Research laboratories and care centres want to try out household help in rooms built for people. They need a dual-arm humanoid service robot: a wheeled base, a torso, a head that looks about, two arms and two five-finger hands. It clears tables, carries a full kettle by its handle, hands things over, and picks up small items between thumb and finger. It works at a table with its base underneath, among cups and lamps that an elbow could knock over.

We are a small specialist maker, a precision turning and assembly shop, and sell through dealers who install and repair. Two fitters build every robot. A dealer must be able to change one arm joint or one finger with hand tools and no soldering.

| Target | Value |
|---|---|
| Yearly volume | 100 robots |
| Cost to build | €35,000 at most; all tooling together €40,000 |
| Payload, each hand | 4.3 kg at the middle of the grasp, in any pose |
| Reach, shoulder to grasp | at least 650 mm |
| Work surfaces | 700 to 900 mm high |
| Base | at most 650 × 900 mm, and 350 mm high where it runs under a table |
| Mass | at most 100 kg |
| Ramps | stands braked on 10°, loaded arms stretched out any way |
| Door sills | 15 mm |
| Work on one charge | 2.5 hours |
| Emergency stop | cuts every drive; ISO 13849-1 category 3, PL d; arms must not drop, and a trapped person can be freed |
| Cleaning | wiped daily; no open screw heads between shoulder and tool face |
| Customers' own grippers | six M4 on a 49 mm circle, 31.5 mm pilot recess, 3 mm dowel |

**Design reasoning**

**Shoulder height and reach**

The hand and its camera weigh about 0.7 kg, so with 4.3 kg held I design for 50 N at the grasp. I put the shoulders 1,100 mm up and the grasp 760 mm from the shoulder bend (256 + 210 + 144 + 150). At a 700 mm surface the straight arm still reaches √(760² − 400²) = 646 mm out, and at 900 mm it reaches 733 mm. A lifting column would add a guide, a drive and mass high up for no surface in the brief, so the column is fixed.

**A base that reaches forward**

With both loaded arms forward, 10 kg sits 0.82 m ahead of the torso and 8.6 kg of arm 0.38 m ahead. That moves the centre of a 101 kg loaded robot about 115 mm. A round base of 650 mm, the widest allowed, with four castors in a square puts its front contact only some 140 mm ahead when they swivel inward. That leaves only about 3° of ramp. I therefore use a 650 × 780 mm rectangle, shifted 45 mm forward, with castors 470 by 600 mm apart. The front contact is then 315 mm ahead and the mass centre about 140 mm ahead and 490 mm up, so it tips forward near 20°.

Drive wheels fixed to the plate would hang free on a sill. Each one trails on a sprung arm instead, with about 21 mm of travel up and 14 mm down. The 280 N spring stands 100 mm behind the pivot and the axle 160 mm, which gives 175 N at the floor. With the wheel's own weight the pair carries about 420 N. At a friction of 0.5 that would hold 210 N. Facing downhill, the floor's push on the braked wheels takes some load off the trailing arms and leaves 210 × 160 / (160 + 0.5 × 70) = 172 N. At the estimated 92 kg with full hands the robot asks 100.6 × 9.81 × sin 10° = 171 N, which leaves nothing to spare. At the 100 kg limit it would ask 185 N and could slip. With both loaded arms held out downhill the rear castors lift, and however hard the springs press, the pair carries at most (100.6 × 9.81 × cos 10° × 0.175 − 171 × 0.49) / 0.27 = 320 N and holds 160 N. So the robot must stand on rubber feet at its corners, let down at every stop, with or without power, and lifted by hand to push it off a trapped person. At speed their grip of 0.5 would throw it over, as it tips at 0.175 / 0.49 = 0.36, so they wait until it crawls, and it takes ramps at a crawl.

The chassis is 8 mm steel. It takes M6 threads directly, and its 23 kg lies low.

**Seven axes from one joint design**

Six axes would fix the elbow once the hand is placed. A seventh lets it swing clear of the lamp. That makes 14 joints a robot and 1,400 a year, so the cost aim calls for one design in three sizes: frameless motor, strain wave reducer and hollow shaft. A crossed-roller bearing in the reducer carries the link, and the thin ball bearings carry only the shafts.

With the arm straight and level:

- Shoulder: 50 N × 0.76 m = 38 N m, plus about 13 for the arm's weight, makes 51. The joint gives 60 continuously.
- Elbow: 50 × 0.504 = 25, plus about 4, makes 29 against 30.
- Wrist bend, and forearm roll with the wrist bent: 50 × 0.294 = 15 against 10 continuous and 24 peak.

The wrist falls short. Medium joints in both places would carry it, but their extra weight would use up the 1 N m that the elbow has left. So both must become medium joints, and elbow and upper arm roll large ones. The forearm then grows from 210 to 256 mm, like today's upper arm, which takes 50 × 0.046 = 2.3 of the shoulder's spare 9 N m; whether the rest carries the added weight, and an upper arm and wrist tube that lengthen too, has to be worked out.

The large motor needs 60 / 100 / 0.75 = 0.8 N m, allowing for the reducer's losses. At 180°/s it turns at 3,000 rpm.

**Brakes that let go under load**

A pin brake is small, but it jams when the arm leans on it, just when someone is trapped. I use spring-applied friction brakes. The large one holds 0.8 × 100 = 80 N m, about 1.5 times the loaded arm. It can be forced aside, and two buttons at the tool flange, held together, lift the brakes.

**Links without steel dies**

Each link shape is needed 200 times a year. Dies for seven aluminium links would swallow the tooling money, and milling curved hollow links from solid costs too many hours. They are investment cast in A356 with walls of 3 to 5 mm, then bored for the joint seats and drilled. Joint housings and shafts are turned from aluminium bar, our own trade.

Radial countersunk screws hold joints and links together, under black rubber rings. At the bends, axial screws sit under snap-on caps. Nothing is left open to the cloth.

**Fingers that hold without current**

Tendons from the forearm would need room beside the joints, and tensioning by the dealer. I put a 10 mm electric cylinder behind each knuckle instead. Its screw locks itself, so a grip holds with the power off. It swings on its rear eye and takes no side load. After a stop it would also hold a trapped hand fast, so every digit, and the thumb's worm-driven swing too, needs a release that opens it by hand without power.

At 100 N on an 8.5 mm lever a finger has 0.85 N m in mid-travel. A crossed link turns its second segment about twice as fast as the first, so the fingertip moves some 104 mm per radian of bend and presses with 0.85 / 0.104 = 8 N. Near either end of travel it is 6 to 7 N. A kettle hangs in hooked fingers. A smooth object held by friction alone must be lighter; how much has to be worked out, and the buyer asked whether that will do. Thumb and finger tips are cut back at 45° so that their pads meet flat.

Hand shells, finger blocks and segments are printed in PA12. At 800 finger blocks a year that needs no mould, and the segments' running holes are reamed afterwards.

**Spine and covers**

An 80 × 80 mm aluminium profile joins the base to a milled shoulder block. Both loaded arms forward bend it with about 115 N m. On M8 screws 40 mm apart that is 115 / (2 × 0.04) = 1.4 kN in each of the two that pull, which is light for M8, with a proof load of 21 kN in class 8.8. Torso and base covers are 2.5 mm ABS, vacuum formed over cheap tools.

**Stop circuit, battery and leads**

The stop button's two contacts run in separate cables to a safety relay, which drops two contactors in series. They cut all 30 drives: 14 in the arms, 12 in the hands, two in the neck and two wheels. Computer and brake logic stay alive.

I estimate 200 W for both arms and 100 W for the rest. The 25.6 V, 40 Ah battery holds 1,024 Wh, or 3.4 hours.

Arm power and signals run through the joints' 8 mm bores as up to nine thin leads. A 5 mm hand or camera cable doesn't fit beside them, so those two run outside the arm, with slack loops at wrist and elbow.

**Building and mending**

Joints are built and tested on the bench. The base comes first, then spine, electronics, shoulder block and head, then arm bases and torso covers. The arms follow from shoulder to hand, and battery and skirts go in last. Each joint plugs in outside its link before it is pushed home. A finger comes off with its own block and cylinder by two screws, once thumb, palm cover and the hand's back are off and its lead is unplugged.

**Check against the brief**

- Volume: 100 a year suits castings, printing and formed sheet. Whether two fitters can finish two robots a week is still to be reckoned.
- Cost and tooling: not costed, which must be done before release. The shared joint design, cast links, printed hands and formed covers serve them.
- Payload: missed in part. 4.3 kg is carried continuously with the hand hanging. Held level it is for seconds only, and about 2.5 kg continuously. The fingers' hold on such a load is to be tested.
- Reach: met, 760 mm against 650.
- Work surfaces: met at both heights, 646 mm out at 700 and 733 mm at 900.
- Base: met in length, 780 mm (850 mm with the feet) of 900, and in height, 290 mm over the lidar of 350. The width of 650 mm leaves the formed covers no tolerance, so they must be drawn slightly narrower.
- Mass: estimated at 92 kg, with about 1 kg of leads, to be weighed. The larger joints take 3.6 kg of the 8 kg left; their links, the feet and the longer base must keep within the rest.
- Ramps: missed. Forward and back it stays upright, but without the feet it slides when both loaded arms are held out downhill. The feet's grip is to be tested, and so are the wheel brakes, which must hold 185 × 0.07 / 2 = 6.5 N m each at 100 kg. Sideways, both loaded arms to one side move the mass centre about 100 mm. Castors 400 mm apart would hold it only 170 mm out when they swivel inward, and it would tip at 8°. So the base is 650 mm wide, which costs room at door frames, and its castors hold it 205 mm out: it tips at 12°. The uphill drive wheel's spring leans it by almost 2° first, though, so hardly anything is left above the 10°. The feet, 235 mm to each side, must bring that to 15°. The castors sweep 80 mm round pivots 300 mm from the middle, so with 45 mm for the feet beyond them the base must also grow to 2 × (300 + 80 + 45) = 850 mm long.
- Sills: to be tested; the wheels can rise 21 mm. The 100 mm castors must climb the 15 mm too, which takes a push of √(50² − 35²) / 35 = 1.02 times their load. If a sum shows that the drive wheels' grip can't give that with full hands, the castors must be larger.
- Charge: 3.4 hours estimated, to be tested.
- Stop: the circuit is laid out for category 3, PL d; to be validated. The arms don't drop: their brakes hold 80, 44 and 22 N m against 51, 29 and 15. Missed for a hand caught in the fingers.
- Cleaning: met, as rings and caps cover every screw head from shoulder to tool face.
- Gripper face: met, with six M4 on 49 mm, a 31.5 mm recess and a 3 mm dowel.
- Repair: the layout allows it without soldering; times to be tested.

Two weak spots remain. A sideways push of about 168 N at the shoulders can tip the robot (92 × 9.81 × 0.205 / 1.1); on the feet, at 0.235 m, it takes 193 N. A push test must show whether the base needs ballast too. The outside cables also keep several arm joints from standing near their ends together, so the controller must respect their slack. Their loops stand up to 160 mm off the left elbow link's axis and can catch a cup or lamp, so guides that hold them closer must be added.

**Wrists, footing, fingers, covers and cable guides to redraw**

Five changes aren't in the model that follows yet: the larger arm joints with their links, the feet with the longer base, the releases of the digits and the thumb's swing, the slightly narrower base covers, and the guides for the outside cables. All five hold up its release. Joints, feet and the longer base add weight, so mass and tipping have to be summed again.

design.py (build123d, millimetres) builds the pieces and their assembly, and ends with product, the parts list, where each made piece names the folder of its shop programs. Part 1 of 5:

FILE: design.py
"""Dual-arm service robot: wheeled base, torso, pan-tilt head, two seven-axis arms and two five-finger hands."""

import functools
import math
from bisect import bisect
from collections import defaultdict
from dataclasses import dataclass
from itertools import accumulate

from build123d import *


# ---- Fasteners: pitch, clearance hole, socket head's diameter
PITCH = {1.6: 0.35, 2: 0.4, 2.5: 0.45, 3: 0.5, 4: 0.7, 5: 0.8, 6: 1, 8: 1.25, 12: 1.75}
CLEAR = {2: 2.4, 2.5: 2.9, 3: 3.4, 4: 4.5, 5: 5.5, 6: 6.6, 8: 9}
HEAD = {2: 3.8, 2.5: 4.5, 3: 5.5, 4: 7, 5: 8.5, 6: 10, 8: 13}
KEY_FLATS = {2: 1.5, 2.5: 2, 3: 2.5, 4: 3, 5: 4, 6: 5, 8: 6}
# Every screw in a metal thread goes in with medium thread locker, which also seals it; cap screws in the joints are of class 12.9.
SUNK_HEAD = 2.24  # countersunk head, in diameters (ISO 10642)
LEAD_IN = 0.4
SLIP = 0.03  # off the diameter of a spigot
BEARING_GRIP, SEAL_GRIP = 0.01, 0.06  # a bearing is pressed by its turning ring only; C3 clearance takes that up
BEARING_PLAY = 0.02  # on the diameter of the seat of a ring that stands still
DOWEL_GRIP, DOWEL_SOFT_GRIP, DOWEL_PLAY = 0.01, 0.03, 0.02  # off the diameter of a dowel's reamed seat in steel and in aluminium, and on that of its other hole


@dataclass(frozen=True)
class Coil:
    wire: float
    d: float
    turns: int
    free: float


# ---- Arm joint modules: z along the axis toward the output, 0 at the mouth of the link that houses it
@dataclass(frozen=True)
class JointSize:
    name: str
    d: float  # outside of the link
    seat: float  # bore of the link
    band: float  # bright band between the black rings
    ring: float  # width of a black ring
    screw: float
    screws: int  # in each radial circle
    rim_screw: float  # length of the radial screws
    hub_screw: float
    gear_d: float
    gear_deep: float
    gear_circle: float
    hub_d: float
    hub_circle: float
    ear_circle: float
    stator_d: float
    stator_long: float
    rotor_d: float
    mouth: float  # at a bend: from the arm's centre line to the barrel's mouth
    barrel: float  # to the barrel's closed end
    ear: float  # to the ear's outer face
    corner: float  # radius of the barrel's edge
    cap_d: float
    lead: float  # the motor's three leads together
    sleeve: float  # round them, where they pass the housings
    ratio: int
    rated: float  # N m at the joint
    peak: float
    speed: float
    dowel: tuple  # diameter and length of the two that pin reducer, output flange and ear together
    contacts: int  # of 6.5 A, for each pole of the supply, each with a core of its own
    brake: tuple  # diameter, and N m at the rotor
    grams: tuple  # reducer's fixed ring, output ring and wave generator; stator, rotor; brake and its hub

    output = property(lambda s: s.band + RUN_GAP)  # back of the output flange
    spigot = property(lambda s: s.ring + 2 * LIP)  # thickness of the output flange
    body_d = property(lambda s: s.seat - 2)
    web_back = property(lambda s: -s.gear_deep - WEB)
    stator_back = property(lambda s: s.web_back - s.stator_long)
    board_circle = property(lambda s: (s.body_d + s.stator_d) / 2)
    lead_at = property(lambda s: s.board_circle / 2)
    rim_grip = property(lambda s: s.rim_screw + SCREW_SUNK - s.groove_r + s.seat / 2)
    ear_corner = property(lambda s: round(0.7 * s.corner))
    groove_r = property(lambda s: s.d / 2 - RING_SUNK)
    dowel_deep = property(lambda s: s.dowel[1] - s.spigot - DOWEL_OUT)


LARGE = JointSize("Large", 82, 74, 5, 7, 3, 6, 8, 10, 63, 18, 55, 46, 33, 44, 60, 20, 38, 7, 72, 43, 16, 56, 3.5, 4, 100, 60, 130, 180, (4, 18), 4, (56, 0.8), (235, 130, 110, 215, 95, 105, 10))
MEDIUM = JointSize("Medium", 68, 61, 4.5, 6, 2.5, 6, 6, 10, 52, 14, 45, 38, 29, 36, 48, 16, 30, 6, 64, 37, 13, 47, 3.5, 4, 80, 30, 65, 225, (3, 16), 3, (47, 0.55), (130, 90, 40, 115, 45, 66, 8))
SMALL = JointSize("Small", 56, 50, 4, 5, 2, 4, 5, 8, 42, 12, 35.5, 30, 25, 30, 38, 12, 24, 5, 57, 31, 11, 39, 2.5, 3, 80, 10, 24, 225, (2, 16), 1, (37, 0.28), (80, 42, 18, 50, 12, 31, 6))
RUN_GAP, LIP, RING_SUNK, RING_THICK, SCREW_SUNK = 0.5, 1, 0.8, 1, 0.15
WEB, PRELOAD_HIGH, SPRING_SUNK, WAVES = 7, 0.8, 0.15, 4  # the front bearing's wave spring as fitted, and how far it is drawn into each face that it presses
ROTOR_BEARING = (17, 23, 4)  # 6703
OUTPUT_BEARING = (10, 15, 4)  # 6700
SHAFT_D, SHAFT_BORE, SHAFT_FRONT, ROTOR_SEAT, COLLAR_D, COLLAR = ROTOR_BEARING[0], 12.5, -2, 18, 19.5, 2
CLIP_D, CLIP_THICK, CLIP_GROOVE = 19.2, 0.46, (16.4, 0.5)  # the retaining ring behind the rear bearing; its groove's diameter and width
TUBE_D, TUBE_STEP_D, WIRE_BORE = OUTPUT_BEARING[0] - SLIP, 11.4, 8
KEY_WIDE, KEY_LONG, KEY_SUNK = 2, 8, 1.1  # DIN 6885 A
SEAL_D, SEAL_WIDE, WEB_BORE = 22, 2, 21
NOSE_D, NOSE_TOP, HUB_BORE, HUB_PILOT = 19, 3, 19.6, 1  # the wave generator's nose, and the output ring round it
GEAR_SCREW, EAR_SCREW, THREAD_GRIP = 12, 10, 1.6
CIRCLE_SCREWS, DOWEL_OUT = 8, 3.5  # screws in each axial circle; how far the dowels stand out of the output flange
CODE_DISC_D, MAGNET_D, MAGNET_LONG, GLUE_GAP = 25, 18, 2.5, 0.1
SENSOR_AT, READER_AT = 8.25, 11  # radii of the two encoder chips; the first lies 1.5 off the magnet's face, in 96 mT along the radius and 51 mT across it
BRAKE_BORE, BRAKE_HUB_D, BRAKE_DISC, BRAKE_SCREW, BRAKE_LEAD_AT, BRAKE_LEAD_HOLE = 26, 22, (1.2, 2.4), (2, 5), 16, 2.5  # the disc's room lies so far behind the stator
END_TURNS, LEAD_SLOT = 2, 5
# behind the stator
BRAKE_FRONT, REAR_SEAT, REAR_FRONT, HOUSING_END, REAR_WALL, SHAFT_END, MAGNET_END, CODE_END, BOARD_FRONT = 0.5, 3.5, 9.5, 11, 12, 12, 15, 15.25, 17  # the code disc runs 0.75 off its reader
RELIEF_WIDE, RELIEF_DEEP, BOSS_WIDE = 10, 4, 5
BOARD_THICK, BOARD_BORE, BOARD_SCREW, BOARD_SCREW_LONG, BOARD_SCREWS = 1.6, 10, 2, 12, 3
CORE_PITCH, PLUG_PITCH, PIGTAIL = 3.75, 2, [(15.5, 2), (15.5, 5.5), (13, 10)]  # on a board: the first holes of the onward supply and return, and the middle of the three signal cores

# ---- Arm: from a bend to the next bend, and from the mouth of the roll joint between them to the next bend
BASE_TO_SHOULDER, UPPER_ARM, FOREARM, WRIST_TO_FLANGE = 240, 256, 210, 144
SHOULDER_NECK, ELBOW_NECK, WRIST_NECK, FLANGE_NECK = 108, 111, 94, 36
LINK_WALL, CAST_ROOM, EAR_FLOOR, EAR_BORE, CAP_SEAT, CAP_RISE = 3, 0.8, 4, 18, 1.5, 4
# rows along a link from its bend: place, half width, low and high side along the bend's axis, fullness
SHOULDER_ROWS = [(0, 39, 3, 69, 3.4), (22, 38, 3, 69, 3.2), (40, 33, 3, 64, 2.7), (56, 27, 1, 54, 2.1), (71, 30, -19, 45, 2), (86, 39, -37, 41, 2)]
ELBOW_ROWS = [(0, 32, 3, 61, 3.5), (20, 31, 3, 61, 3.3), (36, 27, 3, 57, 2.7), (53, 22, 3, 48, 2.1), (69, 23, -11, 39, 2), (88, 32, -31, 34, 2)]
WRIST_ROWS = [(0, 26, 3, 55, 3.6), (16, 26, 3, 55, 3.4), (30, 23, 3, 51, 2.8), (44, 19, 2, 42, 2.1), (57, 21, -12, 33, 2), (72, 27, -26, 28, 2)]
UPPER_ARM_ROWS = [(0, 39, -16, 40, 2.8), (25, 37, -24, 40, 2.6), (58, 32, -32, 37, 2), (90, 33, -33, 35, 2)]
FOREARM_ROWS = [(0, 32, -14, 34, 2.8), (20, 31, -20, 34, 2.6), (48, 27, -27, 31, 2), (75, 28, -28, 29, 2)]
WRIST_TUBE_ROWS = [(0, 26, -12, 29, 2.8), (16, 26, -18, 29, 2.6), (36, 26, -26, 28, 2.1), (58, 28, -28, 28, 2)]
SCOOP = [(1.5, 0), (1.8, 0.45), (1.88, 1.15)]  # the hollow that clears the barrel: radius, and depth past the centre line, in barrel radii
FOOT_D, FOOT_THICK, FOOT_CIRCLE, FOOT_SCREW, FOOT_SCREWS, FOOT_BORE = 107, 8, 95, 6, 4, 17
FOOT_DOWEL, FLANGE_DOWEL = (5, 16, 9), (3, 12, 6)  # diameter, length and how deep it is pressed in
FLANGE_D, FLANGE_CIRCLE, FLANGE_SCREW, FLANGE_SCREWS, FLANGE_END, FLANGE_PILOT = 56, 49, 4, 6, 7, 31.5
FLANGE_ROOM, FLANGE_THREAD, PILOT_DEEP, PORT_Z, BUTTON_Z, PORT_THREAD, BUTTON_THREAD = 42, 7.5, 3, 21, 19, 8, 8
FLANGE_BOARD_D, FLANGE_BOARD_CIRCLE, FLANGE_BOARD_THREAD, FLANGE_RELIEF = 41, 35, 4.2, (31, 0.6)
FLANGE_PLUGS = {"supply": (-5.5, 12), "signals": (5, 12.5), "socket": (0, -13), "left button": (-12, 0), "right button": (12, -2)}  # on that board
SHOULDER_X, SHOULDER_Y, SHOULDER_Z, SPLAY = 164, -24, 1100, 20
ARM_JOINTS = (LARGE, LARGE, MEDIUM, MEDIUM, SMALL, SMALL, SMALL)
ARM_RANGES = (178, 130, 178, 135, 178, 128, 360)
ARM_POSE = {"right": (63, 67, 100, -38, -25, -113, -4), "left": (-66, -75, 85, -45, 15, -114, 1)}
SIDES = {"right": -1, "left": 1}

# ---- Torso
PARTING_Y, SHELL_SEAM, SHELL_WALL, TORSO_FOOT, TORSO_TOP, TORSO_BACK = 15, 0.8, 2.5, 246.5, 1176, 91.5
# rows: height, half width, front, fullness, half width of the V's border, how far its ridge stands out
TORSO_ROWS = [(220, 128, -93.5, 2.6, 14, 0), (420, 116, -93.5, 2.5, 14, 0), (607, 103, -93.5, 2.4, 14, 0), (670, 98, -94, 2.4, 18, 0.3), (724, 95, -96, 2.4, 32, 4), (750, 94, -97, 2.4, 38, 7),
              (800, 93, -99, 2.4, 45, 12), (855, 96, -102, 2.4, 52, 14), (910, 104, -104, 2.4, 59, 18), (965, 119, -107, 2.3, 66, 20), (1005, 135, -108, 2.3, 72, 21),
              (1060, 164, -110, 2.4, 83, 24), (1105, 168, -111, 2.8, 98, 30), (1145, 167, -108, 3.2, 120, 36), (1200, 152, -104, 3.2, 128, 38)]
BACK_ROUND, BACK_FULL, SHELL_DRAFT, SHELL_OVER = 100, 3.2, 2, 6
V_LOW, V_HIGH, BROW, CROWN, TOP_EDGE = (724, -100), (1095, -116), 45, 1.5, 5  # height and depth of the flat V's ends; the top's rounding, rise and edge
SHOULDER_FACE = 9  # the shell's flat lies so far inboard of the first joint's mouth
GRILLE_TOP, GRILLE_ROWS, GRILLE_COLUMNS, GRILLE_PITCH, GRILLE_HOLE = 1094, 11, 31, 4, 2.2
WINDOW_Z, WINDOW_WIDE, WINDOW_HIGH, WINDOW_CORNER = 999, 61, 29, 9
ARM_HOLE, NOTCH_FLARE, TOP_SCREW_X, TOP_SCREW_Y = 84, 3, 50, 2
FRONT_POSTS, BACK_POSTS, POST_THREAD = (320, 520), (320, 680, 980), 5  # heights of the spacers that carry the shells
STOP_AT, STOP_HOLE, FAN_Z, FAN_SIZE, FAN_HOLES, GROMMET_AT, GROMMET_HOLE, INLET_Z, VENT_HOLE, VENT_PITCH = (64, 1005), 22, 880, 60, 50, (30, 785), 22, 420, 5, 8
STOP_OPENING, STOP_PLATE_Y, STOP_PLATE = 42, 88, (3, 80)  # the button stands on a bracket of the spine, and the shell comes off over its head
SEAM_TABS, SEAM_TAB, SEAM_SCREW_Y = (330, 560, 760, 890), (30, 20, 9), 9  # heights and size of the tabs that join the shells

# ---- Spine and what it carries
SPINE, SPINE_Y, SPINE_CORES, SPINE_WALL, SPINE_TOP, SPINE_PORT, SPINE_PORT_Z = 80, 24, 40, 5, 1045, 20, 800
BLOCK_HIGH, BLOCK_FRONT, BLOCK_BACK, BLOCK_BORE = 110, -34, 76, 22
TRAY_Z, TRAY_WIDE, TRAY_THICK, TRAY_SCREWS = (570, 936), 116, 3, (582, 755, 888)
CHEST_PLATE_Y, CHEST_PLATE_Z, CHEST_SCREWS, SPEAKER_Z = -82, (960, 1100), (975, 1025), 1074
STOP_SCREWS = (STOP_AT[1] - 25, STOP_AT[1] + 25)
CONTROLLER_D, CONTROLLER_CIRCLE, CONTROLLER_POST = 68, 58, 20
CONTROLLER_PLUGS, CONTROLLER_PIGTAIL = {"supply": (10, 20), "logic": (-5, 27), "USB": (-27, 0)}, [(7, -14), (7, -17.5), (3, -26)]

# ---- Neck and head; the head's own origin is on its tilt axis
COLLAR_OUT, COLLAR_TOP, PRINT_WALL = 74, 1221, 2.5
SERVO, SERVO_AXIS, SERVO_HOLES, HORN_D, HORN_CIRCLE = (26, 40, 32), 10, (21, 34), 18, 14
NECK_BOX, NECK_GAP, TILT_Z, TILT_HORN_X, NECK_CABLE_R = (78, 60, 60), 2, 1298, 5, 22
NECK_SLITS = ((22, 30), 2.5, 12)  # in the top of its front: places, width, length
HEAD_WIDE, HEAD_FACE, HEAD_BACK, HEAD_LOW, HEAD_EAVES, HEAD_TOP, HEAD_ROOF, HEAD_SEAM = 183, -74, 44, -3, 47, 66, (134, 50), -5
LENS_Z, LENS_PITCH, LENS_HOLES, HEAD_PLATE_Y, HEAD_BOSSES = 22, 34, (27, 23, 27), -46, (62, 78)
HEAD_TILT, PAN_RANGE, TILT_RANGE = 12, 90, 35

# ---- Wrist and hand: z from the tool flange along the hand, y toward the hand's back
ADAPTER_THICK, ADAPTER_SPIGOT, ADAPTER_END, ADAPTER_BORE, WRIST_SCREW_Z = 15, 34, 32, 24, 26.5
BRACKET_TOP, BRACKET_LOW = (50, 34, 8), (58, 47, 4.5)  # width, reach and thickness at its two ends
BRACKET_RING, BRACKET_SEAT, BRACKET_HOLE, PLUG_Z, GUSSET = 6, 5, 17, 47, (8, 14, 3.5)  # the gussets at the shelf: width, height, thickness
SHELF_Z, SHELF_THICK, SHELF_WIDE, CAMERA, CAMERA_Y, CAMERA_SCREWS, CAMERA_PORT_X = 94, 5, 110, (113, 25, 22), 56, 95, 35
WRIST_D, WRIST_END, WRIST_FLOOR, WRIST_WIRE_Y, PALM_SCREWS, PLUG_THREAD = 40, 68, 5, 4, (21, 9), 12
WRIST_SEAMS, WRIST_SEAM, WRIST_BLANK, WRIST_BLANK_Z = (32, 56), (1, 0.4), (3, 3), 60  # two seams round the wrist, wide and deep; a set screw shuts a spare thread at each side
CAMERA_EDGE, CAMERA_VENTS, CAMERA_VENT, CAMERA_VENT_Z = 5, (5, 17), (14.5, 1.4), 8
WRIST_WIRE_HOLE, PALM_WIRE_HOLE, USB_OPENING = 12, 9, (15, 9)  # each passes its leads' plugs; a USB-C plug is 12.35 x 6.5 at most
PALM_PLATE_Y, PALM_THICK, PALM_WIDE, PALM_END, PALM_FLANGE = -11, 3, 64, 156, (34, 16)
HAND_SEAM, HAND_WALL, HAND_FULL, PALM_LOW, PALM_COVER_END = 4, 1.6, 5, -16, 160
HAND_ROWS = [(68.2, 28, 20), (86, 37, 22), (116, 41, 22), (146, 41, 21), (174, 41, 19)]  # place, half width, height of the back
SHELL_SCREWS, HAND_BOARD, HAND_BOARD_AT = [(-10, 80), (10, 80), (0, 114)], (60, 24), (9, 96.5)
KNUCKLE_Y, KNUCKLE_Z, FINGER_PITCH, FINGER_WIDE, FINGER_HALF = 2, 172, 19, 15, 6.5
COVER_NOTCHES = (6, 2.5, 4)  # spread, width, length
ROOT_WIDE, CHANNEL, FORK, FORK_START, TONGUE_SLOT = 12, 8, 10.4, 13, 5.2  # a first segment is a channel, wider from FORK_START on; link and spring lie side by side in the second one's slot
PIN_D, PIN_PLAY, LINK_ARM, LINK_THICK, LINK_X = 2, 0.03, 5.5, 1.5, -1.65  # the running holes are reamed
RETURN_SPRING, RETURN_SPRING_X, ANCHOR = Coil(0.4, 3, 36, 15.2), 0.9, (3.2, 24)  # 0.35 N/mm, from a pin so far above and behind the middle joint; lengths are between the pins
BEVEL, PAD_Y, PAD_THICK, TIP_PAD, SEGMENT_ROOT = 7, -5, 1.5, (8, 9), 10  # a digit's tip is cut back at 45 degrees on the palm's side, so that the pads of thumb and finger meet flat
PIN_SEAT, PIN_KNURL = PIN_D - 0.03, (2.3, 2)  # a hinge pin's knurled end, across and long, bites into the nylon whatever the printed hole's scatter
CYLINDER, CYLINDER_Y, CYLINDER_FRONT, CYLINDER_BACK, CYLINDER_EYE, CYLINDER_BED, ROD_D = 10, 7, -13, -51, -48, 1, 4
CRADLE_WIDE, CRADLE_BACK, CRADLE_SCREW_X, CRADLE_SCREW_Z = FINGER_PITCH - 0.4, -54, 4, (-44, -24)
GRASP = (0, -30, 150)  # the middle of what the hand holds
SWING_AT, SWING_Z, THUMB_ROOT, THUMB_LEAN, THUMB_SWING, SWING_RANGE, SWING_SCREWS = (24, -28), 86, (12, -16), 10, 2, (-15, 75), (92, 104)
HOOD_ROWS = [(-66, 5, 5), (-62, 9, 11), (-54, 11.5, 15.5), (-36, 12, 18), (-13, 12, 19)]  # over the thumb's cylinder: place, half width, height


@dataclass(frozen=True)
class Digit:
    name: str
    first: float
    second: float
    range: float
    bent: float  # as it stands
    lever: float  # of the cylinder's rod
    back: float  # open, it leans so far back from its cylinder's line
    low: float  # underside of its cradle
    cover: float  # where its cover starts


# The thumb's cylinder lies along the palm. Thumb and index finger pinch pad to pad at PINCH: the finger's bend, the thumb's, and its swing.
FINGER, THUMB, PINCH = Digit("Finger", 40, 36, 85, 50, 8.5, 0, -10, 4), Digit("Thumb", 44, 36, 60, 3, 12, 55, -4, 11), (49, 38, 7)

# The body stands on four castors, all on the chassis. Between them each drive wheel trails on a sprung swing arm, and follows the floor 21 up and 14 down.
BASE_Y, SKIRT, SKIRT_CORNER, SKIRT_Z, SKIRT_EDGE, SKIRT_DRAFT = -45, (650, 780), 90, (40, 246), 30, 3
CHASSIS, CHASSIS_Z, CHASSIS_THICK, DECK, DECK_THICK, PLATE_CORNER = (580, 680), 125, 8, (330, 550), 8, 50
PILLAR_D, PILLAR_SPREAD, PILLAR_Y, PILLAR_THREAD, SKIRT_SCREWS = 20, (290, 260), -25, 18, ((300, 140), (290, 420))
CASTER_SPREAD, CASTER_D, CASTER_TRAIL, CASTER_PLATE, CASTER_HOLES = (470, 600), 100, 30, 60, 44
TRACK, WHEEL_D, WHEEL_WIDE, AXLE_D, AXLE_FLATS, AXLE_STUD = 460, 140, 45, 16, 12, 17
PIVOT_SLEEVE, AXLE_SLEEVE, BOLT_HOLE = 12, 22, 8.2
SWING_X, SWING_WIDE, SWING_THICK, SWING_LOW, SWING_LONG = 164, 76, 4, 46, 160  # the height of its underside, and from the pivot back to the axle
HORN, HORN_R = (35, 46), 6  # ahead of the pivot and above it: the horns meet the chassis as the wheel drops
WHEEL_SPRING, WHEEL_SPRING_AT = Coil(4.5, 41, 4, 88), 100  # 21.5 N/mm, 280 N as it stands; so far behind the pivot
BUFFER, BUFFER_THREAD = (30, 22, 30), 10  # across its foot and its top, and high
HANGER_LONG, HANGER_SCREWS = 44, 26
CABLE_HOLE, MOTOR_CABLE_AT, DECK_HOLE, BUSH_WALL = 12, (107, -85), 26, 1
LIDAR_Y, LIDAR_D, LIDAR_FOOT, PANEL_X, PANEL_THREAD = -278, 66, (84, 3), (-100, -64, 100, 64), 20  # in a row, clear of the front shell's way out
POWER_BOARD, POWER_BOARD_Y, POWER_BOARD_HOLES, POWER_BOARD_POST = (170, 64), -207, (160, 54), 10
POWER_PLUGS = {"main switch": (-70, 8), "contactor": (-10, 14), "converter": (-50, -11), "right arm": (12, -11), "left arm": (29, -11), "wheels": (46, -11), "drive converter": (63, -11),
               "safety relay": (-12, -24), "right logic": (-36, -24), "left logic": (-25, -24)}


@dataclass(frozen=True)
class Unit:
    """A bought box with tapped holes in its underside."""
    size: tuple
    holes: tuple
    screw: float
    at: tuple


BATTERY = Unit((240, 320, 90), (160, 200), 6, (0, 50))  # slides out at the back
UNITS = {"Fuse block": Unit((70, 36, 30), (50, 0), 4, (-55, -145)), "Wheel driver": Unit((130, 70, 35), (100, 0), 4, (0, -295)),
         "Contactor": Unit((40, 56, 60), (0, 36), 4, (228, -220)), "Second contactor": Unit((40, 56, 60), (0, 36), 4, (228, -155)), "Safety relay": Unit((80, 90, 23), (0, 60), 4, (160, -305)),
         "Converter": Unit((44, 60, 30), (0, 36), 4, (-228, -205)), "Drive converter": Unit((44, 60, 30), (0, 36), 4, (181, -148))}
TRAY_UNITS = {"Computer": Unit((108, 140, 50), (96, 110), 4, (0, 670)), "Network hub": Unit((108, 90, 28), (96, 0), 4, (0, 820)), "Servo hub": Unit((108, 30, 28), (96, 0), 4, (0, 918))}
CHEST_UNITS = {"Speaker": Unit((100, 42, 24), (50, 0), 3, (0, SPEAKER_Z)), "Chest camera": Unit((54, 24, 22), (40, 0), 3, (0, WINDOW_Z))}


# ---------------------------------------------------------------- shapes that many pieces use
ON_FLOOR = (Align.CENTER, Align.CENTER, Align.MIN)
HANGING = (Align.CENTER, Align.CENTER, Align.MAX)
FLIP = Rot(180, 0, 0)


def circle_points(d, count, start=0):
    return [(d / 2 * math.cos(a), d / 2 * math.sin(a)) for a in (math.radians(start + 360 * k / count) for k in range(count))]


def polar(r, angle):
    return circle_points(2 * r, 1, angle)[0]


def radial(r, z, count, start=0):
    """Places round the z axis, each with its own z pointing outward."""
    return [Rot(0, 0, start + 360 * k / count) * Pos(r, 0, z) * Rot(0, 90, 0) for k in range(count)]


def half_section(profile):
    with BuildSketch(Plane.XZ) as sketch:
        Polygon(*profile, align=None)
    return sketch.sketch


def tube_profile(bore, d, z0, z1):
    return [(bore / 2, z0), (d / 2, z0), (d / 2, z1), (bore / 2, z1)]


def turned(profile):
    with BuildPart() as part:
        revolve(half_section(profile), Axis.Z)
    return part.part


def tapped_hole(d, depth):
    """A blind thread, from z = 0 down, with the drilled hole and its point below."""
    core, drilled = (d - PITCH[d]) / 2, depth + 2 * PITCH[d]
    return turned([(0, 0.5), (d / 2, 0.5), (d / 2, -depth), (core, -depth), (core, -drilled), (0, -drilled - 0.6 * core)])


def dowel_hole(d, depth):
    """A blind reamed hole, from z = 0 down, with the drill's point below."""
    return turned([(0, 0.5), (d / 2, 0.5), (d / 2, -depth - 0.6), (0, -depth - 0.6 - 0.3 * d)])


def sunk_hole(d, depth, above=0.01):
    """Clearance hole for a countersunk screw whose head lies SCREW_SUNK below z = 0."""
    rim, hole = SUNK_HEAD * d / 2 + SCREW_SUNK, CLEAR[d] / 2
    return turned([(0, above), (rim + above, above), (hole, hole - rim), (hole, -depth), (0, -depth)])


def arch(x, half, mid, top, n, lean=0.0, turns=(0, math.pi)):
    """Half of a section across X, or a part of it: from half a width to each side at height mid, over top. n: 2 is an ellipse, 4 nearly square."""
    angles = [turns[0] + k * (turns[1] - turns[0]) / 400 for k in range(401)]
    rise = [round(math.sin(t), 12) ** (2 / n) for t in angles]
    inward = lean * abs(top - mid)
    fine = [Vector(x, (half - inward * r) * math.copysign(abs(math.cos(t)) ** (2 / n), math.cos(t)), mid + (top - mid) * r) for t, r in zip(angles, rise)]
    run = [0, *accumulate((b - a).length for a, b in zip(fine, fine[1:]))]
    spots = [(bisect(run, s := run[-1] * k / 12) - 1, s) for k in range(1, 12)]
    points = [fine[0], *(fine[i] + (fine[i + 1] - fine[i]) * ((s - run[i]) / (run[i + 1] - run[i])) for i, s in spots), fine[-1]]
    ways = [fine[1] - fine[0] if rise[0] else Vector(0, -inward, top - mid), fine[-1] - fine[-2] if rise[-1] else Vector(0, -inward, mid - top)]
    return Edge.make_spline(points, [way.normalized() * (run[-1] / 12) for way in ways], parameters=list(range(13)), scale=False)


def even(rows, count):
    """Rows at even steps, on curves that pass through the given ones without overshooting."""
    steps = [b[0] - a[0] for a, b in zip(rows, rows[1:])]
    rates = [[(v - u) / h for u, v in zip(a, b)] for a, b, h in zip(rows, rows[1:], steps)]
    slopes = [rates[0], *([2 * p * q / (p + q) if p * q > 0 else 0 for p, q in zip(a, b)] for a, b in zip(rates, rates[1:])), rates[-1]]
    out = []
    for i in range(count):
        s, k = i * sum(steps) / (count - 1), 0
        while k < len(steps) - 1 and s > steps[k]:
            s, k = s - steps[k], k + 1
        t, h = s / steps[k], steps[k]
        out.append([(1 + 2 * t) * (1 - t) ** 2 * a + t * (1 - t) ** 2 * h * p + t * t * (3 - 2 * t) * b + t * t * (t - 1) * h * q
                    for a, b, p, q in zip(rows[k], rows[k + 1], slopes[k], slopes[k + 1])])
    return out


def inset(rows, wall):
    """Rows (place, half width, low, high, fullness) of the room inside a wall."""
    out = []
    for k, row in enumerate(rows):
        a, b = rows[max(k - 1, 0)], rows[min(k + 1, len(rows) - 1)]
        thick = [wall * math.hypot(1, (b[i] - a[i]) / (b[0] - a[0])) for i in (1, 2, 3)]
        out.append((row[0], row[1] - thick[0], row[2] + thick[1], row[3] - thick[2], row[4]))
    return out


def flowing(rows, wall=0.0, count=18):
    """A smooth solid along X through rows (place, half width, low, high, fullness), or the room inside its wall."""
    rows = even(inset(even(rows, 6), wall), count) if wall else even(rows, count)
    return Solid.make_loft([Wire([arch(x, half, (low + high) / 2, top, n) for top in (high, low)]) for x, half, low, high, n in rows])


def hexagon_socket(d, top, depth):
    with BuildPart() as part:
        with BuildSketch(Plane.XY.offset(top)):
            RegularPolygon(d / 2, 6, major_radius=False)
        extrude(amount=-depth)
    return part.part


def make_cap_screw(d, length):
    """ISO 4762"""
    with BuildPart() as part:
        add(turned([(0, d), (HEAD[d] / 2 - d / 12, d), (HEAD[d] / 2, d - d / 12), (HEAD[d] / 2, 0), (d / 2, 0), (d / 2, -length), (0, -length)]))
        add(hexagon_socket(KEY_FLATS[d], d, 0.55 * d), mode=Mode.SUBTRACT)
    return part.part


def make_sunk_screw(d, length):
    """ISO 10642"""
    with BuildPart() as part:
        add(turned([(0, 0), (SUNK_HEAD * d / 2, 0), (d / 2, (1 - SUNK_HEAD) * d / 2), (d / 2, -length), (0, -length)]))
        add(hexagon_socket(0.64 * d, 0, 0.44 * d), mode=Mode.SUBTRACT)
    return part.part


def make_button_screw(d, length):
    """ISO 7380"""
    with BuildPart() as part:
        add(turned([(0, 0.55 * d), (0.42 * d, 0.55 * d), (0.86 * d, 0.22 * d), (0.95 * d, 0.08 * d), (0.95 * d, 0), (d / 2, 0), (d / 2, -length), (0, -length)]))
        add(hexagon_socket(0.62 * d, 0.55 * d, 0.33 * d), mode=Mode.SUBTRACT)
    return part.part


def make_set_screw(d, length):
    with BuildPart() as part:
        Cylinder(d / 2, length, align=HANGING)
        with BuildSketch():
            RegularPolygon(d / 4, 6, major_radius=False)
        extrude(amount=-0.4 * d, mode=Mode.SUBTRACT)
    return part.part


def make_tapping_screw(d, length):
    """Pan-head screw that forms its own thread in plastics."""
    return turned([(0, 0.83 * d), (0.63 * d, 0.83 * d), (0.95 * d, 0.48 * d), (0.95 * d, 0), (d / 2, 0), (d / 2, 0.8 * d - length), (0.1 * d, -length), (0, -length)])


def make_pin(d, length):
    """A hardened dowel or hinge pin; a hinge pin's knurl is left out"""
    return turned([(0, 0), (d / 2 - 0.2, 0), (d / 2, 0.3), (d / 2, length - 0.3), (d / 2 - 0.2, length), (0, length)])


def make_nut(d):
    """ISO 7040 with its nylon collar, or a panel nut."""
    flats, high, collar = {8: (13, 6.8, 2.4), 12: (18, 10.8, 3.6), 22: (28, 5, 0)}[d]
    with BuildPart() as part:
        with BuildSketch():
            RegularPolygon(flats / 2, 6, major_radius=False)
            Circle(d / 2, mode=Mode.SUBTRACT)
        extrude(amount=high)
        if collar:
            add(turned([(d / 2, high), (0.47 * flats, high), (0.4 * flats, high + collar), (d / 2, high + collar)]))
    return part.part


def make_cable_bush(hole, long, rim=2):
    """Lines a cable's hole from z = 0 down."""
    r = (hole - GLUE_GAP) / 2
    return turned([(r - BUSH_WALL, 1), (r + rim, 1), (r + rim, 0), (r, 0), (r, -long), (r - BUSH_WALL, -long)])


def make_spacer(d, length):
    """Hexagon spacer with a stud below and a thread above."""
    with BuildPart() as part:
        with BuildSketch():
            RegularPolygon(0.8 * d + 0.3, 6, major_radius=False)
        extrude(amount=length)
        Cylinder(d / 2, 1.6 * d, align=HANGING)
        with Locations((0, 0, length)):
            Hole(d / 2, 2.4 * d)
    return part.part


def grid(spread, at=(0, 0)):
    """The corners of a rectangle, or the ends of a line, about a point."""
    return sorted({(at[0] + i * spread[0] / 2, at[1] + j * spread[1] / 2) for i in (-1, 1) for j in (-1, 1)})


def discs(d, points):
    with BuildSketch() as sketch:
        with Locations(*points):
            Circle(d / 2)
    return sketch.sketch


def hull(*circles):
    """The outline that a band round circles (x, y, radius) takes; they are listed anticlockwise."""
    corners = []
    for (x, y, r), (u, v, s) in zip(circles, circles[1:] + circles[:1]):
        a = math.atan2(v - y, u - x) - math.acos((r - s) / math.hypot(u - x, v - y))
        corners += [(x + r * math.cos(a), y + r * math.sin(a)), (u + s * math.cos(a), v + s * math.sin(a))]
    with BuildSketch() as sketch:
        Polygon(*corners, align=None)
        for x, y, r in circles:
            with Locations((x, y)):
                Circle(r)
    return sketch.sketch


def slab(outline, z0, z1, plane=Plane.XY):
    with BuildPart() as part:
        with BuildSketch(plane.offset(z0)):
            add(outline)
        extrude(amount=z1 - z0)
    return part.part


def brick(x, y, z):
    """A box between pairs of coordinates."""
    with BuildPart() as part:
        with Locations(tuple(sum(pair) / 2 for pair in (x, y, z))):
            Box(*(abs(b - a) for a, b in (x, y, z)))
    return part.part


def folded(thick, web, flanges):
    """Sheet metal: a web with flanges (edge, length, outline) bent up square at an inner radius of one thickness. An edge's y points outward."""
    with BuildPart() as part:
        add(slab(web, 0, thick))
        for edge, length, outline in flanges:
            with BuildSketch() as bend:
                with Locations((0, 2 * thick)):
                    Circle(2 * thick)
                    Circle(thick, mode=Mode.SUBTRACT)
                Rectangle(2 * thick, 2 * thick, align=Align.MIN, mode=Mode.INTERSECT)
            add(edge * slab(bend.sketch, -length / 2, length / 2, Plane.YZ))
            add(edge * Pos(0, 2 * thick, 2 * thick) * Rot(90, 0, 0) * slab(outline, 0, thick))
    return part.part


# ---------------------------------------------------------------- joint modules
def motor_housing_profile(s):
    c, end, floor = LEAD_IN, s.stator_back - HOUSING_END, -s.gear_deep
    spigot, bearing, seal = (s.seat - SLIP) / 2, (ROTOR_BEARING[1] + BEARING_PLAY) / 2, (SEAL_D - SEAL_GRIP) / 2
    return [(s.gear_d / 2 + c, s.band), (s.d / 2 - 0.3, s.band), (s.d / 2, s.band - 0.3), (s.d / 2, 0), (spigot, 0), (spigot, -s.spigot - 1), (s.body_d / 2, -s.spigot - 2),
            (s.body_d / 2, end + c), (s.body_d / 2 - c, end), (s.stator_d / 2 + c, end), (s.stator_d / 2, end + c), (s.stator_d / 2, s.web_back), (bearing + 0.3, s.web_back),
            (bearing, s.web_back + 0.3), (bearing, s.web_back + ROTOR_BEARING[2]), (WEB_BORE / 2, s.web_back + ROTOR_BEARING[2]), (WEB_BORE / 2, floor - SEAL_WIDE),
            (seal, floor - SEAL_WIDE), (seal, floor - 0.3), (seal + 0.3, floor), (s.gear_d / 2, floor), (s.gear_d / 2, s.band - c)]


def board_screw_points(s):
    return circle_points(s.board_circle, BOARD_SCREWS, 90)


BOARD_THREAD = BOARD_SCREW_LONG - BOARD_THICK - BOARD_FRONT + HOUSING_END + 2 * PITCH[BOARD_SCREW]


def make_motor_housing(s):
    """Reducer in front, stator and brake behind, seal and front bearing in the web. Its flange is the bright band between the rings.
    The motor's leads lie in a slot of its wall, outside the brake, where nothing turns."""
    with BuildPart() as part:
        revolve(half_section(motor_housing_profile(s)), Axis.Z)
        with Locations((0, -s.lead_at, s.stator_back + END_TURNS)):
            Box(LEAD_SLOT, s.body_d - s.stator_d, END_TURNS + HOUSING_END, align=HANGING, mode=Mode.SUBTRACT)
        with Locations(*radial(s.seat / 2, -s.spigot / 2, s.screws, 180 / s.screws)):
            Cylinder(s.screw / 2, (s.seat - s.gear_d) / 2 + 1, align=HANGING, mode=Mode.SUBTRACT)
        with Locations((0, 0, -s.gear_deep)), PolarLocations(s.gear_circle / 2, CIRCLE_SCREWS):
            Cylinder(s.screw / 2, WEB, align=HANGING, mode=Mode.SUBTRACT)
        with Locations(*[Pos(x, y, s.stator_back - HOUSING_END) * FLIP for x, y in board_screw_points(s)]):
            add(tapped_hole(BOARD_SCREW, BOARD_THREAD), mode=Mode.SUBTRACT)
    return part.part


def rear_housing_profile(s):
    """z = 0 at the back of the stator."""
    c, spigot, bearing, boss, stop = 0.3, (s.stator_d - SLIP) / 2, (ROTOR_BEARING[1] + BEARING_PLAY) / 2, BRAKE_BORE / 2 - 0.1, -REAR_SEAT - ROTOR_BEARING[2]
    return [(bearing + c, -REAR_SEAT), (boss - c, -REAR_SEAT), (boss, -REAR_SEAT - c), (boss, -REAR_FRONT), (spigot - c, -REAR_FRONT), (spigot, -REAR_FRONT - c), (spigot, -HOUSING_END),
            (s.body_d / 2, -HOUSING_END), (s.body_d / 2, c - BOARD_FRONT), (s.body_d / 2 - c, -BOARD_FRONT), (s.stator_d / 2, -BOARD_FRONT), (s.stator_d / 2, -REAR_WALL),
            (bearing, -REAR_WALL), (bearing, stop - 1), (WEB_BORE / 2, stop - 1), (WEB_BORE / 2, stop), (bearing, stop), (bearing, -REAR_SEAT - c)]


def relief_angles(s):
    """Between its three bosses the rim stands clear of the board."""
    half = math.degrees((RELIEF_WIDE + BOSS_WIDE) / s.board_circle)
    return [(90 + 120 * k + half, 210 + 120 * k - half) for k in range(BOARD_SCREWS)]


def brake_screw_points(s):
    return circle_points(s.brake[0] - 6, 3, 45)


def brake_screw_places(s):
    return [Pos(x, y, -REAR_WALL) * FLIP for x, y in brake_screw_points(s)]


def make_rear_housing(s):
    """Carries the brake, the rear bearing in a boss within the brake, and the driver board."""
    with BuildPart() as part:
        revolve(half_section(rear_housing_profile(s)), Axis.Z)
        with BuildSketch():
            with Locations(*board_screw_points(s)):
                Circle(CLEAR[BOARD_SCREW] / 2)
            with Locations((BRAKE_LEAD_AT, 0)):
                Circle(BRAKE_LEAD_HOLE / 2)
            with Locations((0, -s.lead_at)):
                Circle((s.sleeve + GLUE_GAP) / 2)
        extrude(amount=-BOARD_FRONT, mode=Mode.SUBTRACT)
        add([place * sunk_hole(BRAKE_SCREW[0], REAR_WALL - REAR_FRONT) for place in brake_screw_places(s)], mode=Mode.SUBTRACT)
        with BuildSketch(Plane.XY.offset(-BOARD_FRONT)):
            for start, end in relief_angles(s):
                SlotArc(Edge.make_circle(s.board_circle / 2, start_angle=start, end_angle=end), RELIEF_WIDE)
        extrude(amount=RELIEF_DEEP, mode=Mode.SUBTRACT)
    return part.part


def make_lead_sleeve(s):
    """Keeps the motor's leads off the edges of their slot and their hole."""
    return turned(tube_profile(s.lead, s.sleeve, RELIEF_DEEP - BOARD_FRONT, -REAR_SEAT))


def rotor_shaft_profile(s):
    c, r, end, recess = 0.3, (SHAFT_D + BEARING_GRIP) / 2, s.stator_back - SHAFT_END, (OUTPUT_BEARING[1] - BEARING_GRIP) / 2
    front, back, shoulder = s.web_back - PRELOAD_HIGH, s.web_back - COLLAR, s.stator_back - REAR_SEAT
    return [(SHAFT_BORE / 2, SHAFT_FRONT), (r - c, SHAFT_FRONT), (r, SHAFT_FRONT - c), (r, front), (COLLAR_D / 2, front), (COLLAR_D / 2, back), (ROTOR_SEAT / 2, back), (ROTOR_SEAT / 2, shoulder),
            (r, shoulder), (r, end + c), (r - c, end), (recess + c, end), (recess, end + c), (recess, end + OUTPUT_BEARING[2]), (SHAFT_BORE / 2, end + OUTPUT_BEARING[2])]


CLIP_BACK = REAR_SEAT + ROTOR_BEARING[2] + CLIP_GROOVE[1]


def keyways(s):
    """The shaft's diameter at each key, and the key's middle: under the wave generator, and under rotor and brake hub."""
    return (SHAFT_D, SHAFT_FRONT - 1 - KEY_LONG / 2), (ROTOR_SEAT, s.stator_back - REAR_SEAT + 1 + KEY_LONG / 2)


def key_place(d, z):
    return Location(Plane((d / 2 - KEY_SUNK, 0, z), x_dir=(0, 0, 1), z_dir=(1, 0, 0)))


def make_key():
    with BuildPart() as part:
        with BuildSketch():
            SlotOverall(KEY_LONG, KEY_WIDE)
        extrude(amount=KEY_WIDE)
    return part.part


def make_rotor_shaft(s):
    """The rear bearing, between a shoulder and a retaining ring, places it both ways."""
    groove = s.stator_back - CLIP_BACK
    with BuildPart() as part:
        revolve(half_section(rotor_shaft_profile(s)), Axis.Z)
        revolve(half_section(tube_profile(CLIP_GROOVE[0], ROTOR_SEAT, groove, groove + CLIP_GROOVE[1])), Axis.Z, mode=Mode.SUBTRACT)
        with Locations(*[key_place(d, z) for d, z in keyways(s)]):
            add(make_key(), mode=Mode.SUBTRACT)
    return part.part


def make_retaining_ring():
    return turned(tube_profile(CLIP_GROOVE[0], CLIP_D, 0, CLIP_THICK))


def keyed_bore(d, play=0.04):
    with BuildSketch() as sketch:
        Circle((d + play) / 2)
        Rectangle(d / 2 - KEY_SUNK + KEY_WIDE + 0.2, KEY_WIDE + play, align=(Align.MIN, Align.CENTER))
    return sketch.sketch


BRAKE_THREAD = 4


def make_brake(s):
    """End plate, armature, springs and magnet, which come set to their torque: 80, 44 or 22 N m at the joint, 1.5 times what the loaded arm asks.
    The armature lifts straight off the disc, whatever the joint's load, and a braked arm can be forced aside. The steel pot screens the encoders from the motor."""
    r, (front, back), plate = s.brake[0] / 2, BRAKE_DISC, BRAKE_HUB_D / 2 + 1
    with BuildPart() as part:
        revolve(half_section([(plate, -BRAKE_FRONT), (r, -BRAKE_FRONT), (r, -REAR_FRONT), (BRAKE_BORE / 2 + 0.3, -REAR_FRONT), (BRAKE_BORE / 2, 0.3 - REAR_FRONT), (BRAKE_BORE / 2, -back),
                              (r - 1.5, -back), (r - 1.5, -front), (plate, -front)]), Axis.Z)
        add(slab(discs(BRAKE_SCREW[0], brake_screw_points(s)), -REAR_FRONT, BRAKE_THREAD - REAR_FRONT), mode=Mode.SUBTRACT)
    return part.part


def make_brake_hub(s):
    """Keyed to the shaft between rotor and rear bearing; the friction disc floats on its splines. Drawn with power on, running free."""
    r, hub, front, back, end = s.brake[0] / 2 - 2, BRAKE_HUB_D / 2, -BRAKE_DISC[0] - 0.05, 0.05 - BRAKE_DISC[1], 0.05 - REAR_SEAT
    with BuildPart() as part:
        revolve(half_section([(0, END_TURNS), (hub, END_TURNS), (hub, front), (r, front), (r, back), (hub, back), (hub, end + 0.5), (COLLAR_D / 2, end + 0.5), (COLLAR_D / 2, end), (0, end)]), Axis.Z)
        extrude(Pos(0, 0, end) * keyed_bore(ROTOR_SEAT), END_TURNS - end, mode=Mode.SUBTRACT)
    return part.part


def make_wave_spring(bore, d, thick, high):
    rise = (high - thick) / 2 + SPRING_SUNK
    with BuildPart() as wave:
        for k in range(9):
            with BuildSketch(Plane.XZ.rotated((0, 0, 45 * k / WAVES))):
                with Locations((bore / 2, rise * (1 - math.cos(k * math.pi / 4)))):
                    Rectangle((d - bore) / 2, thick, align=Align.MIN)
        loft(ruled=True)
    with BuildPart() as part:
        with PolarLocations(0, WAVES):
            add(wave.part)
    return part.part


def hub_points(s):
    return circle_points(s.hub_circle, CIRCLE_SCREWS, 180 / CIRCLE_SCREWS)


def dowel_points(s):
    return circle_points(s.hub_circle - 1, 2)


def output_shaft_profile(s):
    c, r, face, end, pilot, bore = LEAD_IN, (s.seat - SLIP) / 2, s.output + s.spigot, s.stator_back - MAGNET_END, (HUB_BORE - SLIP) / 2, WIRE_BORE / 2
    return [(bore, face - 1), (bore + 1, face), (r - c, face), (r, face - c), (r, s.output), (pilot, s.output),
            (pilot, s.output - HUB_PILOT + 0.3), (pilot - 0.3, s.output - HUB_PILOT), (TUBE_STEP_D / 2, s.output - HUB_PILOT), (TUBE_STEP_D / 2, NOSE_TOP + 0.3), (TUBE_D / 2, NOSE_TOP + 0.3),
            (TUBE_D / 2, end + 0.3), (TUBE_D / 2 - 0.3, end), (bore + 0.3, end), (bore, end + 0.3)]


def make_output_shaft(s):
    """The flange that the next link sits on, and its tube, in which the arm's leads lie loose on the axis."""
    face = s.output + s.spigot
    with BuildPart() as part:
        revolve(half_section(output_shaft_profile(s)), Axis.Z)
        with Locations((0, 0, face)):
            with Locations(*dowel_points(s)):
                Hole((s.dowel[0] + DOWEL_PLAY) / 2, s.spigot)
            with PolarLocations(s.ear_circle / 2, CIRCLE_SCREWS):
                Hole(s.screw / 2, s.spigot)
            with Locations(*hub_points(s)):
                CounterBoreHole(CLEAR[s.screw] / 2, HEAD[s.screw] / 2 + 0.25, s.screw + 0.3, s.spigot)
        with Locations(*radial(s.seat / 2, s.output + s.spigot / 2, s.screws, 180 / s.screws)):
            add(tapped_hole(s.screw, s.rim_grip + 2 * PITCH[s.screw]), mode=Mode.SUBTRACT)
    return part.part


def gear_screw_seat(s):
    return GEAR_SCREW - THREAD_GRIP * s.screw - s.gear_deep


HUB_THREAD = 6


def make_reducer_ring(s):
    """Strain wave unit: the fixed flexspline with the outer ring of the crossed-roller bearing."""
    r, top = s.hub_d / 2 + 0.05, s.band - RUN_GAP
    with BuildPart() as part:
        revolve(half_section([(r, top), (s.gear_d / 2 - 0.01, top), (s.gear_d / 2 - 0.01, 0.5 - s.gear_deep), (s.gear_d / 2 - 0.5, -s.gear_deep), (r, -s.gear_deep), (r, -1.2), (r - 1.2, 0), (r, 1.2)]), Axis.Z)
        with Locations((0, 0, top)), PolarLocations(s.gear_circle / 2, CIRCLE_SCREWS):
            CounterBoreHole(CLEAR[s.screw] / 2, HEAD[s.screw] / 2 + 0.2, top - gear_screw_seat(s))
    return part.part


def make_reducer_hub(s):
    """Strain wave unit: the circular spline, which is the output and the bearing's inner ring."""
    r, back = s.hub_d / 2, 0.5 - s.gear_deep
    with BuildPart() as part:
        revolve(half_section([(HUB_BORE / 2, s.output), (r, s.output), (r, 1.22), (r - 1.22, 0), (r, -1.22), (r, back), (r - 2, back), (r - 2, SHAFT_FRONT - 0.5), (HUB_BORE / 2, SHAFT_FRONT - 0.5)]), Axis.Z)
        with Locations((0, 0, s.output)):
            with Locations(*hub_points(s)):
                Hole(s.screw / 2, HUB_THREAD)
            with Locations(*dowel_points(s)):
                Hole((s.dowel[0] - DOWEL_GRIP) / 2, s.dowel_deep)
    return part.part


def make_wave_generator(s):
    r, back, recess, floor = s.hub_d / 2 - 2.05, 0.5 - s.gear_deep, (OUTPUT_BEARING[1] - BEARING_GRIP) / 2, NOSE_TOP - OUTPUT_BEARING[2]
    with BuildPart() as part:
        revolve(half_section([(recess, NOSE_TOP), (NOSE_D / 2, NOSE_TOP), (NOSE_D / 2, SHAFT_FRONT - 0.7), (r, SHAFT_FRONT - 0.7), (r, back), (6.75, back), (6.75, floor), (recess, floor)]), Axis.Z)
        extrude(Pos(0, 0, back) * keyed_bore(SHAFT_D), SHAFT_FRONT - 0.9 - back, mode=Mode.SUBTRACT)
        with Locations((0, 0, SHAFT_FRONT)):
            Cylinder(SHAFT_D / 2 + 0.02, 1, align=HANGING, mode=Mode.SUBTRACT)
    return part.part


def make_stator(s):
    """Laminations between potted end turns."""
    r, bore, z0, z1 = s.stator_d / 2 - 0.02, s.rotor_d / 2 + 0.4, s.stator_back, s.web_back
    return turned([(bore + 1, z1), (r - 0.5, z1), (r, z1 - 0.5), (r, z0 + END_TURNS), (r - 0.5, z0 + END_TURNS), (r - 0.5, z0), (bore + 1, z0), (bore, z0 + END_TURNS), (bore, z1 - END_TURNS)])


def make_rotor(s):
    with BuildPart() as part:
        with BuildSketch(Plane.XY.offset(s.stator_back + END_TURNS)):
            Circle(s.rotor_d / 2)
            add(keyed_bore(ROTOR_SEAT), mode=Mode.SUBTRACT)
        extrude(amount=s.stator_long - END_TURNS - COLLAR)
    return part.part

def make_bearing_ring(sizes, outer):
    """One ring of a thin sealed ball bearing; the balls' track holds the two together."""
    bore, d, wide = sizes
    track, edge = (bore + d) / 4 + (0.02 if outer else -0.02), (d if outer else bore) / 2
    c = -0.25 if outer else 0.25
    return turned([(edge, 0.25), (edge + c, 0), (track, 0), (track, wide / 2 - 0.7), (track + 0.5, wide / 2), (track, wide / 2 + 0.7), (track, wide), (edge + c, wide), (edge, wide - 0.25)])


def make_shaft_seal():
    # free, its lip is 0.4 smaller than the shaft, on which it presses; drawn as fitted
    return turned([(SHAFT_D / 2 + 0.02, 0.4), (SEAL_D / 2 - 1, 0), (SEAL_D / 2, 0), (SEAL_D / 2, SEAL_WIDE), (SHAFT_D / 2 + 1, SEAL_WIDE), (SHAFT_D / 2 + 0.02, 1.2)])


def make_code_disc():
    """The motor's encoder is optical, so that the output's magnet is the only one near the board. A cup round that magnet, with the lines on its rim; z = 0 at the back of the stator."""
    bore, room, r, hub, nose = (SHAFT_D + 0.05) / 2, MAGNET_D / 2 + 0.5, CODE_DISC_D / 2, ROTOR_BEARING[1] / 2 - 0.5, WEB_BORE / 2 - 0.5
    return turned([(bore, -CLIP_BACK), (nose, -CLIP_BACK), (nose, -CLIP_BACK - 1), (hub, -CLIP_BACK - 1), (hub, -REAR_WALL - 0.5), (r, -REAR_WALL - 0.5), (r, -CODE_END),
                   (room, -CODE_END), (room, -SHAFT_END), (bore, -SHAFT_END)])


def make_output_magnet():
    top = MAGNET_END - SHAFT_END
    return turned([(TUBE_D / 2 + 0.02, 0), (MAGNET_D / 2, 0), (MAGNET_D / 2, MAGNET_LONG), (TUBE_STEP_D / 2, MAGNET_LONG), (TUBE_STEP_D / 2, top), (TUBE_D / 2 + 0.02, top)])


def bus_plug_points(s):
    """The flat plugs where the arm's supply and its signals come in, on the side of the board where the links leave most room."""
    return {LARGE: [(-12, 20), (8, 24)], MEDIUM: [(-9.5, 17), (6, 18.5)], SMALL: [(-6, 13.5), (5, 14.5)]}[s]


def pigtail_points(s, first=PIGTAIL):
    """Where the bus to the next joint is soldered in: a row of holes for the supply's cores, one for the return's, and the middle of the three signal cores."""
    return [(x + CORE_PITCH * k, y) for x, y in first[:2] for k in range(s.contacts)] + first[2:]


def motor_lead_y(s):
    """The motor's three leads are soldered into a row of holes."""
    return 5.5 - s.stator_d / 2


def make_driver_board(s):
    """Motor bridge with current sensing, controller, CAN and both encoder chips."""
    with BuildPart() as part:
        with BuildSketch():
            Circle(s.body_d / 2)
            Circle(BOARD_BORE / 2, mode=Mode.SUBTRACT)
            with Locations(*board_screw_points(s)):
                Circle(1.1, mode=Mode.SUBTRACT)
        extrude(amount=BOARD_THICK)
    return part.part


# ---------------------------------------------------------------- arm links
# A link's origin is the centre of its bend, z the bend's axis toward its own barrel or ear, x toward its roll joint.
NECK_LINKS = {"Shoulder link": (LARGE, SHOULDER_NECK, SHOULDER_ROWS), "Elbow link": (MEDIUM, ELBOW_NECK, ELBOW_ROWS), "Wrist link": (SMALL, WRIST_NECK, WRIST_ROWS)}
NECK_BLEND = {LARGE: 6, MEDIUM: 14, SMALL: 14}
EAR_LINKS = {"Upper arm": (LARGE, MEDIUM, UPPER_ARM - ELBOW_NECK, UPPER_ARM_ROWS), "Forearm": (MEDIUM, SMALL, FOREARM - WRIST_NECK, FOREARM_ROWS),
             "Wrist tube": (SMALL, SMALL, WRIST_TO_FLANGE - FLANGE_NECK, WRIST_TUBE_ROWS)}


def end_at(x):
    """The round end of a link: z points out of it."""
    return Location(Plane((x, 0, 0), x_dir=(0, 0, 1), z_dir=(1, 0, 0)))


def collar(s):
    """A link's end below z = 0: a lip, and the groove of the black ring."""
    r = s.d / 2
    return turned([(0, 0), (r, 0), (r, -LIP), (s.groove_r, -LIP), (s.groove_r, -LIP - s.ring), (0, -LIP - s.ring)])


def seat(s, depth):
    """The machined bore of a link's end, with its lead-in."""
    r = s.seat / 2
    return turned([(0, 0), (r + LEAD_IN, 0), (r, -LEAD_IN), (r, -depth), (0, -depth)])


def rim_places(s, z):
    return radial(s.groove_r, z, s.screws, 180 / s.screws)


def rim_holes(s):
    return [place * sunk_hole(s.screw, s.groove_r - s.seat / 2 + 1, RING_SUNK + 0.5) for place in rim_places(s, -s.spigot / 2)]


def drum(r, z0, z1, corner):
    with BuildPart() as part:
        with Locations((0, 0, z0)):
            Cylinder(r, z1 - z0, align=ON_FLOOR)
        fillet(part.edges().sort_by(Axis.Z)[-1], corner)
    return part.part


def with_end(rows, s, end):
    r = s.d / 2
    return rows + [(end - LIP - s.ring, r, -r, r, 2)]


@functools.cache
def neck_link_body(name):
    s, length, rows = NECK_LINKS[name]
    end = length - s.output
    with BuildPart() as part:
        add(drum(s.d / 2, -s.mouth + LIP + s.ring, s.barrel, s.corner))
        add(flowing(with_end(rows, s, end)))
        fillet(part.edges(Select.NEW).filter_by(GeomType.BSPLINE), NECK_BLEND[s])
        add(Pos(0, 0, -s.mouth) * FLIP * collar(s))
        add(end_at(end) * collar(s))
    return part.part


@functools.cache
def neck_link_room(name):
    s, length, rows = NECK_LINKS[name]
    end, r = length - s.output, (s.seat - CAST_ROOM) / 2
    with BuildPart() as part:
        add(flowing(with_end(rows, s, end), LINK_WALL + 0.3))
        with Locations(end_at(end - s.spigot - 2.5)):
            Cylinder(s.d, s.d, align=ON_FLOOR, mode=Mode.SUBTRACT)
        add(drum(r, -s.mouth - 1, s.barrel - LINK_WALL, s.corner - LINK_WALL))
        add(end_at(end) * turned([(0, 1), (r, 1), (r, 0.4 - s.spigot), (r - 2, 0.4 - s.spigot), (r - 2, -s.spigot - 3), (0, -s.spigot - 3)]))
    return part.part


def make_neck_link(name):
    """From a roll joint's output to the barrel that houses the next bend."""
    s, length, rows = NECK_LINKS[name]
    mouth, end = Pos(0, 0, -s.mouth) * FLIP, end_at(length - s.output)
    with BuildPart() as part:
        add(neck_link_body(name))
        add(neck_link_room(name), mode=Mode.SUBTRACT)
        add([mouth * seat(s, s.spigot + 3), end * seat(s, s.spigot)], mode=Mode.SUBTRACT)
        add([place * hole for place in (mouth, end) for hole in rim_holes(s)], mode=Mode.SUBTRACT)
    return part.part


def scoop(s, grow=0.0):
    """The hollow of an ear link that clears the barrel through the whole bend."""
    r, face = s.d / 2, s.mouth + s.output
    with BuildPart() as part:
        with BuildSketch(Plane.XZ):
            with BuildLine():
                curve = Spline((r - 2 + grow, face + 2 + grow), *[(r * out + grow, grow / 2 - r * deep) for out, deep in SCOOP])
                Polyline(curve @ 1, (0, (curve @ 1).Y), (0, face + 2 + grow), curve @ 0)
            make_face()
        revolve(axis=Axis.Z)
    return part.part


@functools.cache
def ear_link_body(name):
    s, tip, length, rows = EAR_LINKS[name]
    with BuildPart() as part:
        add(flowing(with_end(rows, tip, length)))
        add(scoop(s), mode=Mode.SUBTRACT)
        add(drum(s.d / 2, s.mouth + s.output, s.ear, s.ear_corner))
        add(end_at(length) * collar(tip))
    return part.part


def joint_room(s, tip, length):
    """The cored bore round a roll joint, up to the wall of the scoop."""
    with BuildPart() as part:
        with Locations(end_at(length + 1)):
            Cylinder((tip.seat - CAST_ROOM) / 2, 1 - tip.stator_back + BOARD_FRONT + 4, align=HANGING, rotation=(0, 0, 40))
        add(scoop(s, LINK_WALL / 2), mode=Mode.SUBTRACT)
    return part.part


@functools.cache
def ear_link_room(name):
    s, tip, length, rows = EAR_LINKS[name]
    floor, r = s.mouth + s.output + s.spigot + EAR_FLOOR, (tip.seat - CAST_ROOM) / 2
    with BuildPart() as part:
        add(flowing(with_end(rows, tip, length), tip.d / 2 - r + 0.8))
        add(scoop(s, LINK_WALL + 0.5), mode=Mode.SUBTRACT)
        with Locations((0, 0, floor + 0.5)):
            Cylinder(s.d / 2, s.d, align=HANGING, mode=Mode.SUBTRACT)
        add(drum(s.d / 2 - LINK_WALL - 0.5, floor, s.ear - LINK_WALL, s.ear_corner - LINK_WALL))
        with Locations((0, 0, s.ear + 1)):
            Cylinder(s.cap_d / 2 - CAP_SEAT, LINK_WALL + 2, align=HANGING)
        add(joint_room(s, tip, length))
    return part.part


def make_ear_link(name):
    """From a bend's output to the tube that houses the next roll joint."""
    s, tip, length, rows = EAR_LINKS[name]
    face = s.mouth + s.output
    with BuildPart() as part:
        add(ear_link_body(name))
        add(ear_link_room(name), mode=Mode.SUBTRACT)
        add([Pos(0, 0, face) * FLIP * seat(s, s.spigot), end_at(length) * seat(tip, tip.spigot + 3)], mode=Mode.SUBTRACT)
        add([end_at(length) * hole for hole in rim_holes(tip)], mode=Mode.SUBTRACT)
        with BuildSketch(Plane.XY.offset(face + s.spigot)):
            Circle(EAR_BORE / 2)
            with PolarLocations(s.ear_circle / 2, CIRCLE_SCREWS):
                Circle(CLEAR[s.screw] / 2)
            with Locations(*dowel_points(s)):
                Circle((s.dowel[0] + DOWEL_PLAY) / 2)
        extrude(amount=EAR_FLOOR, mode=Mode.SUBTRACT)
    return part.part


BASE_LONG = BASE_TO_SHOULDER - SHOULDER_NECK
FOOT_DOWELS = circle_points(FOOT_CIRCLE, 2, 90)
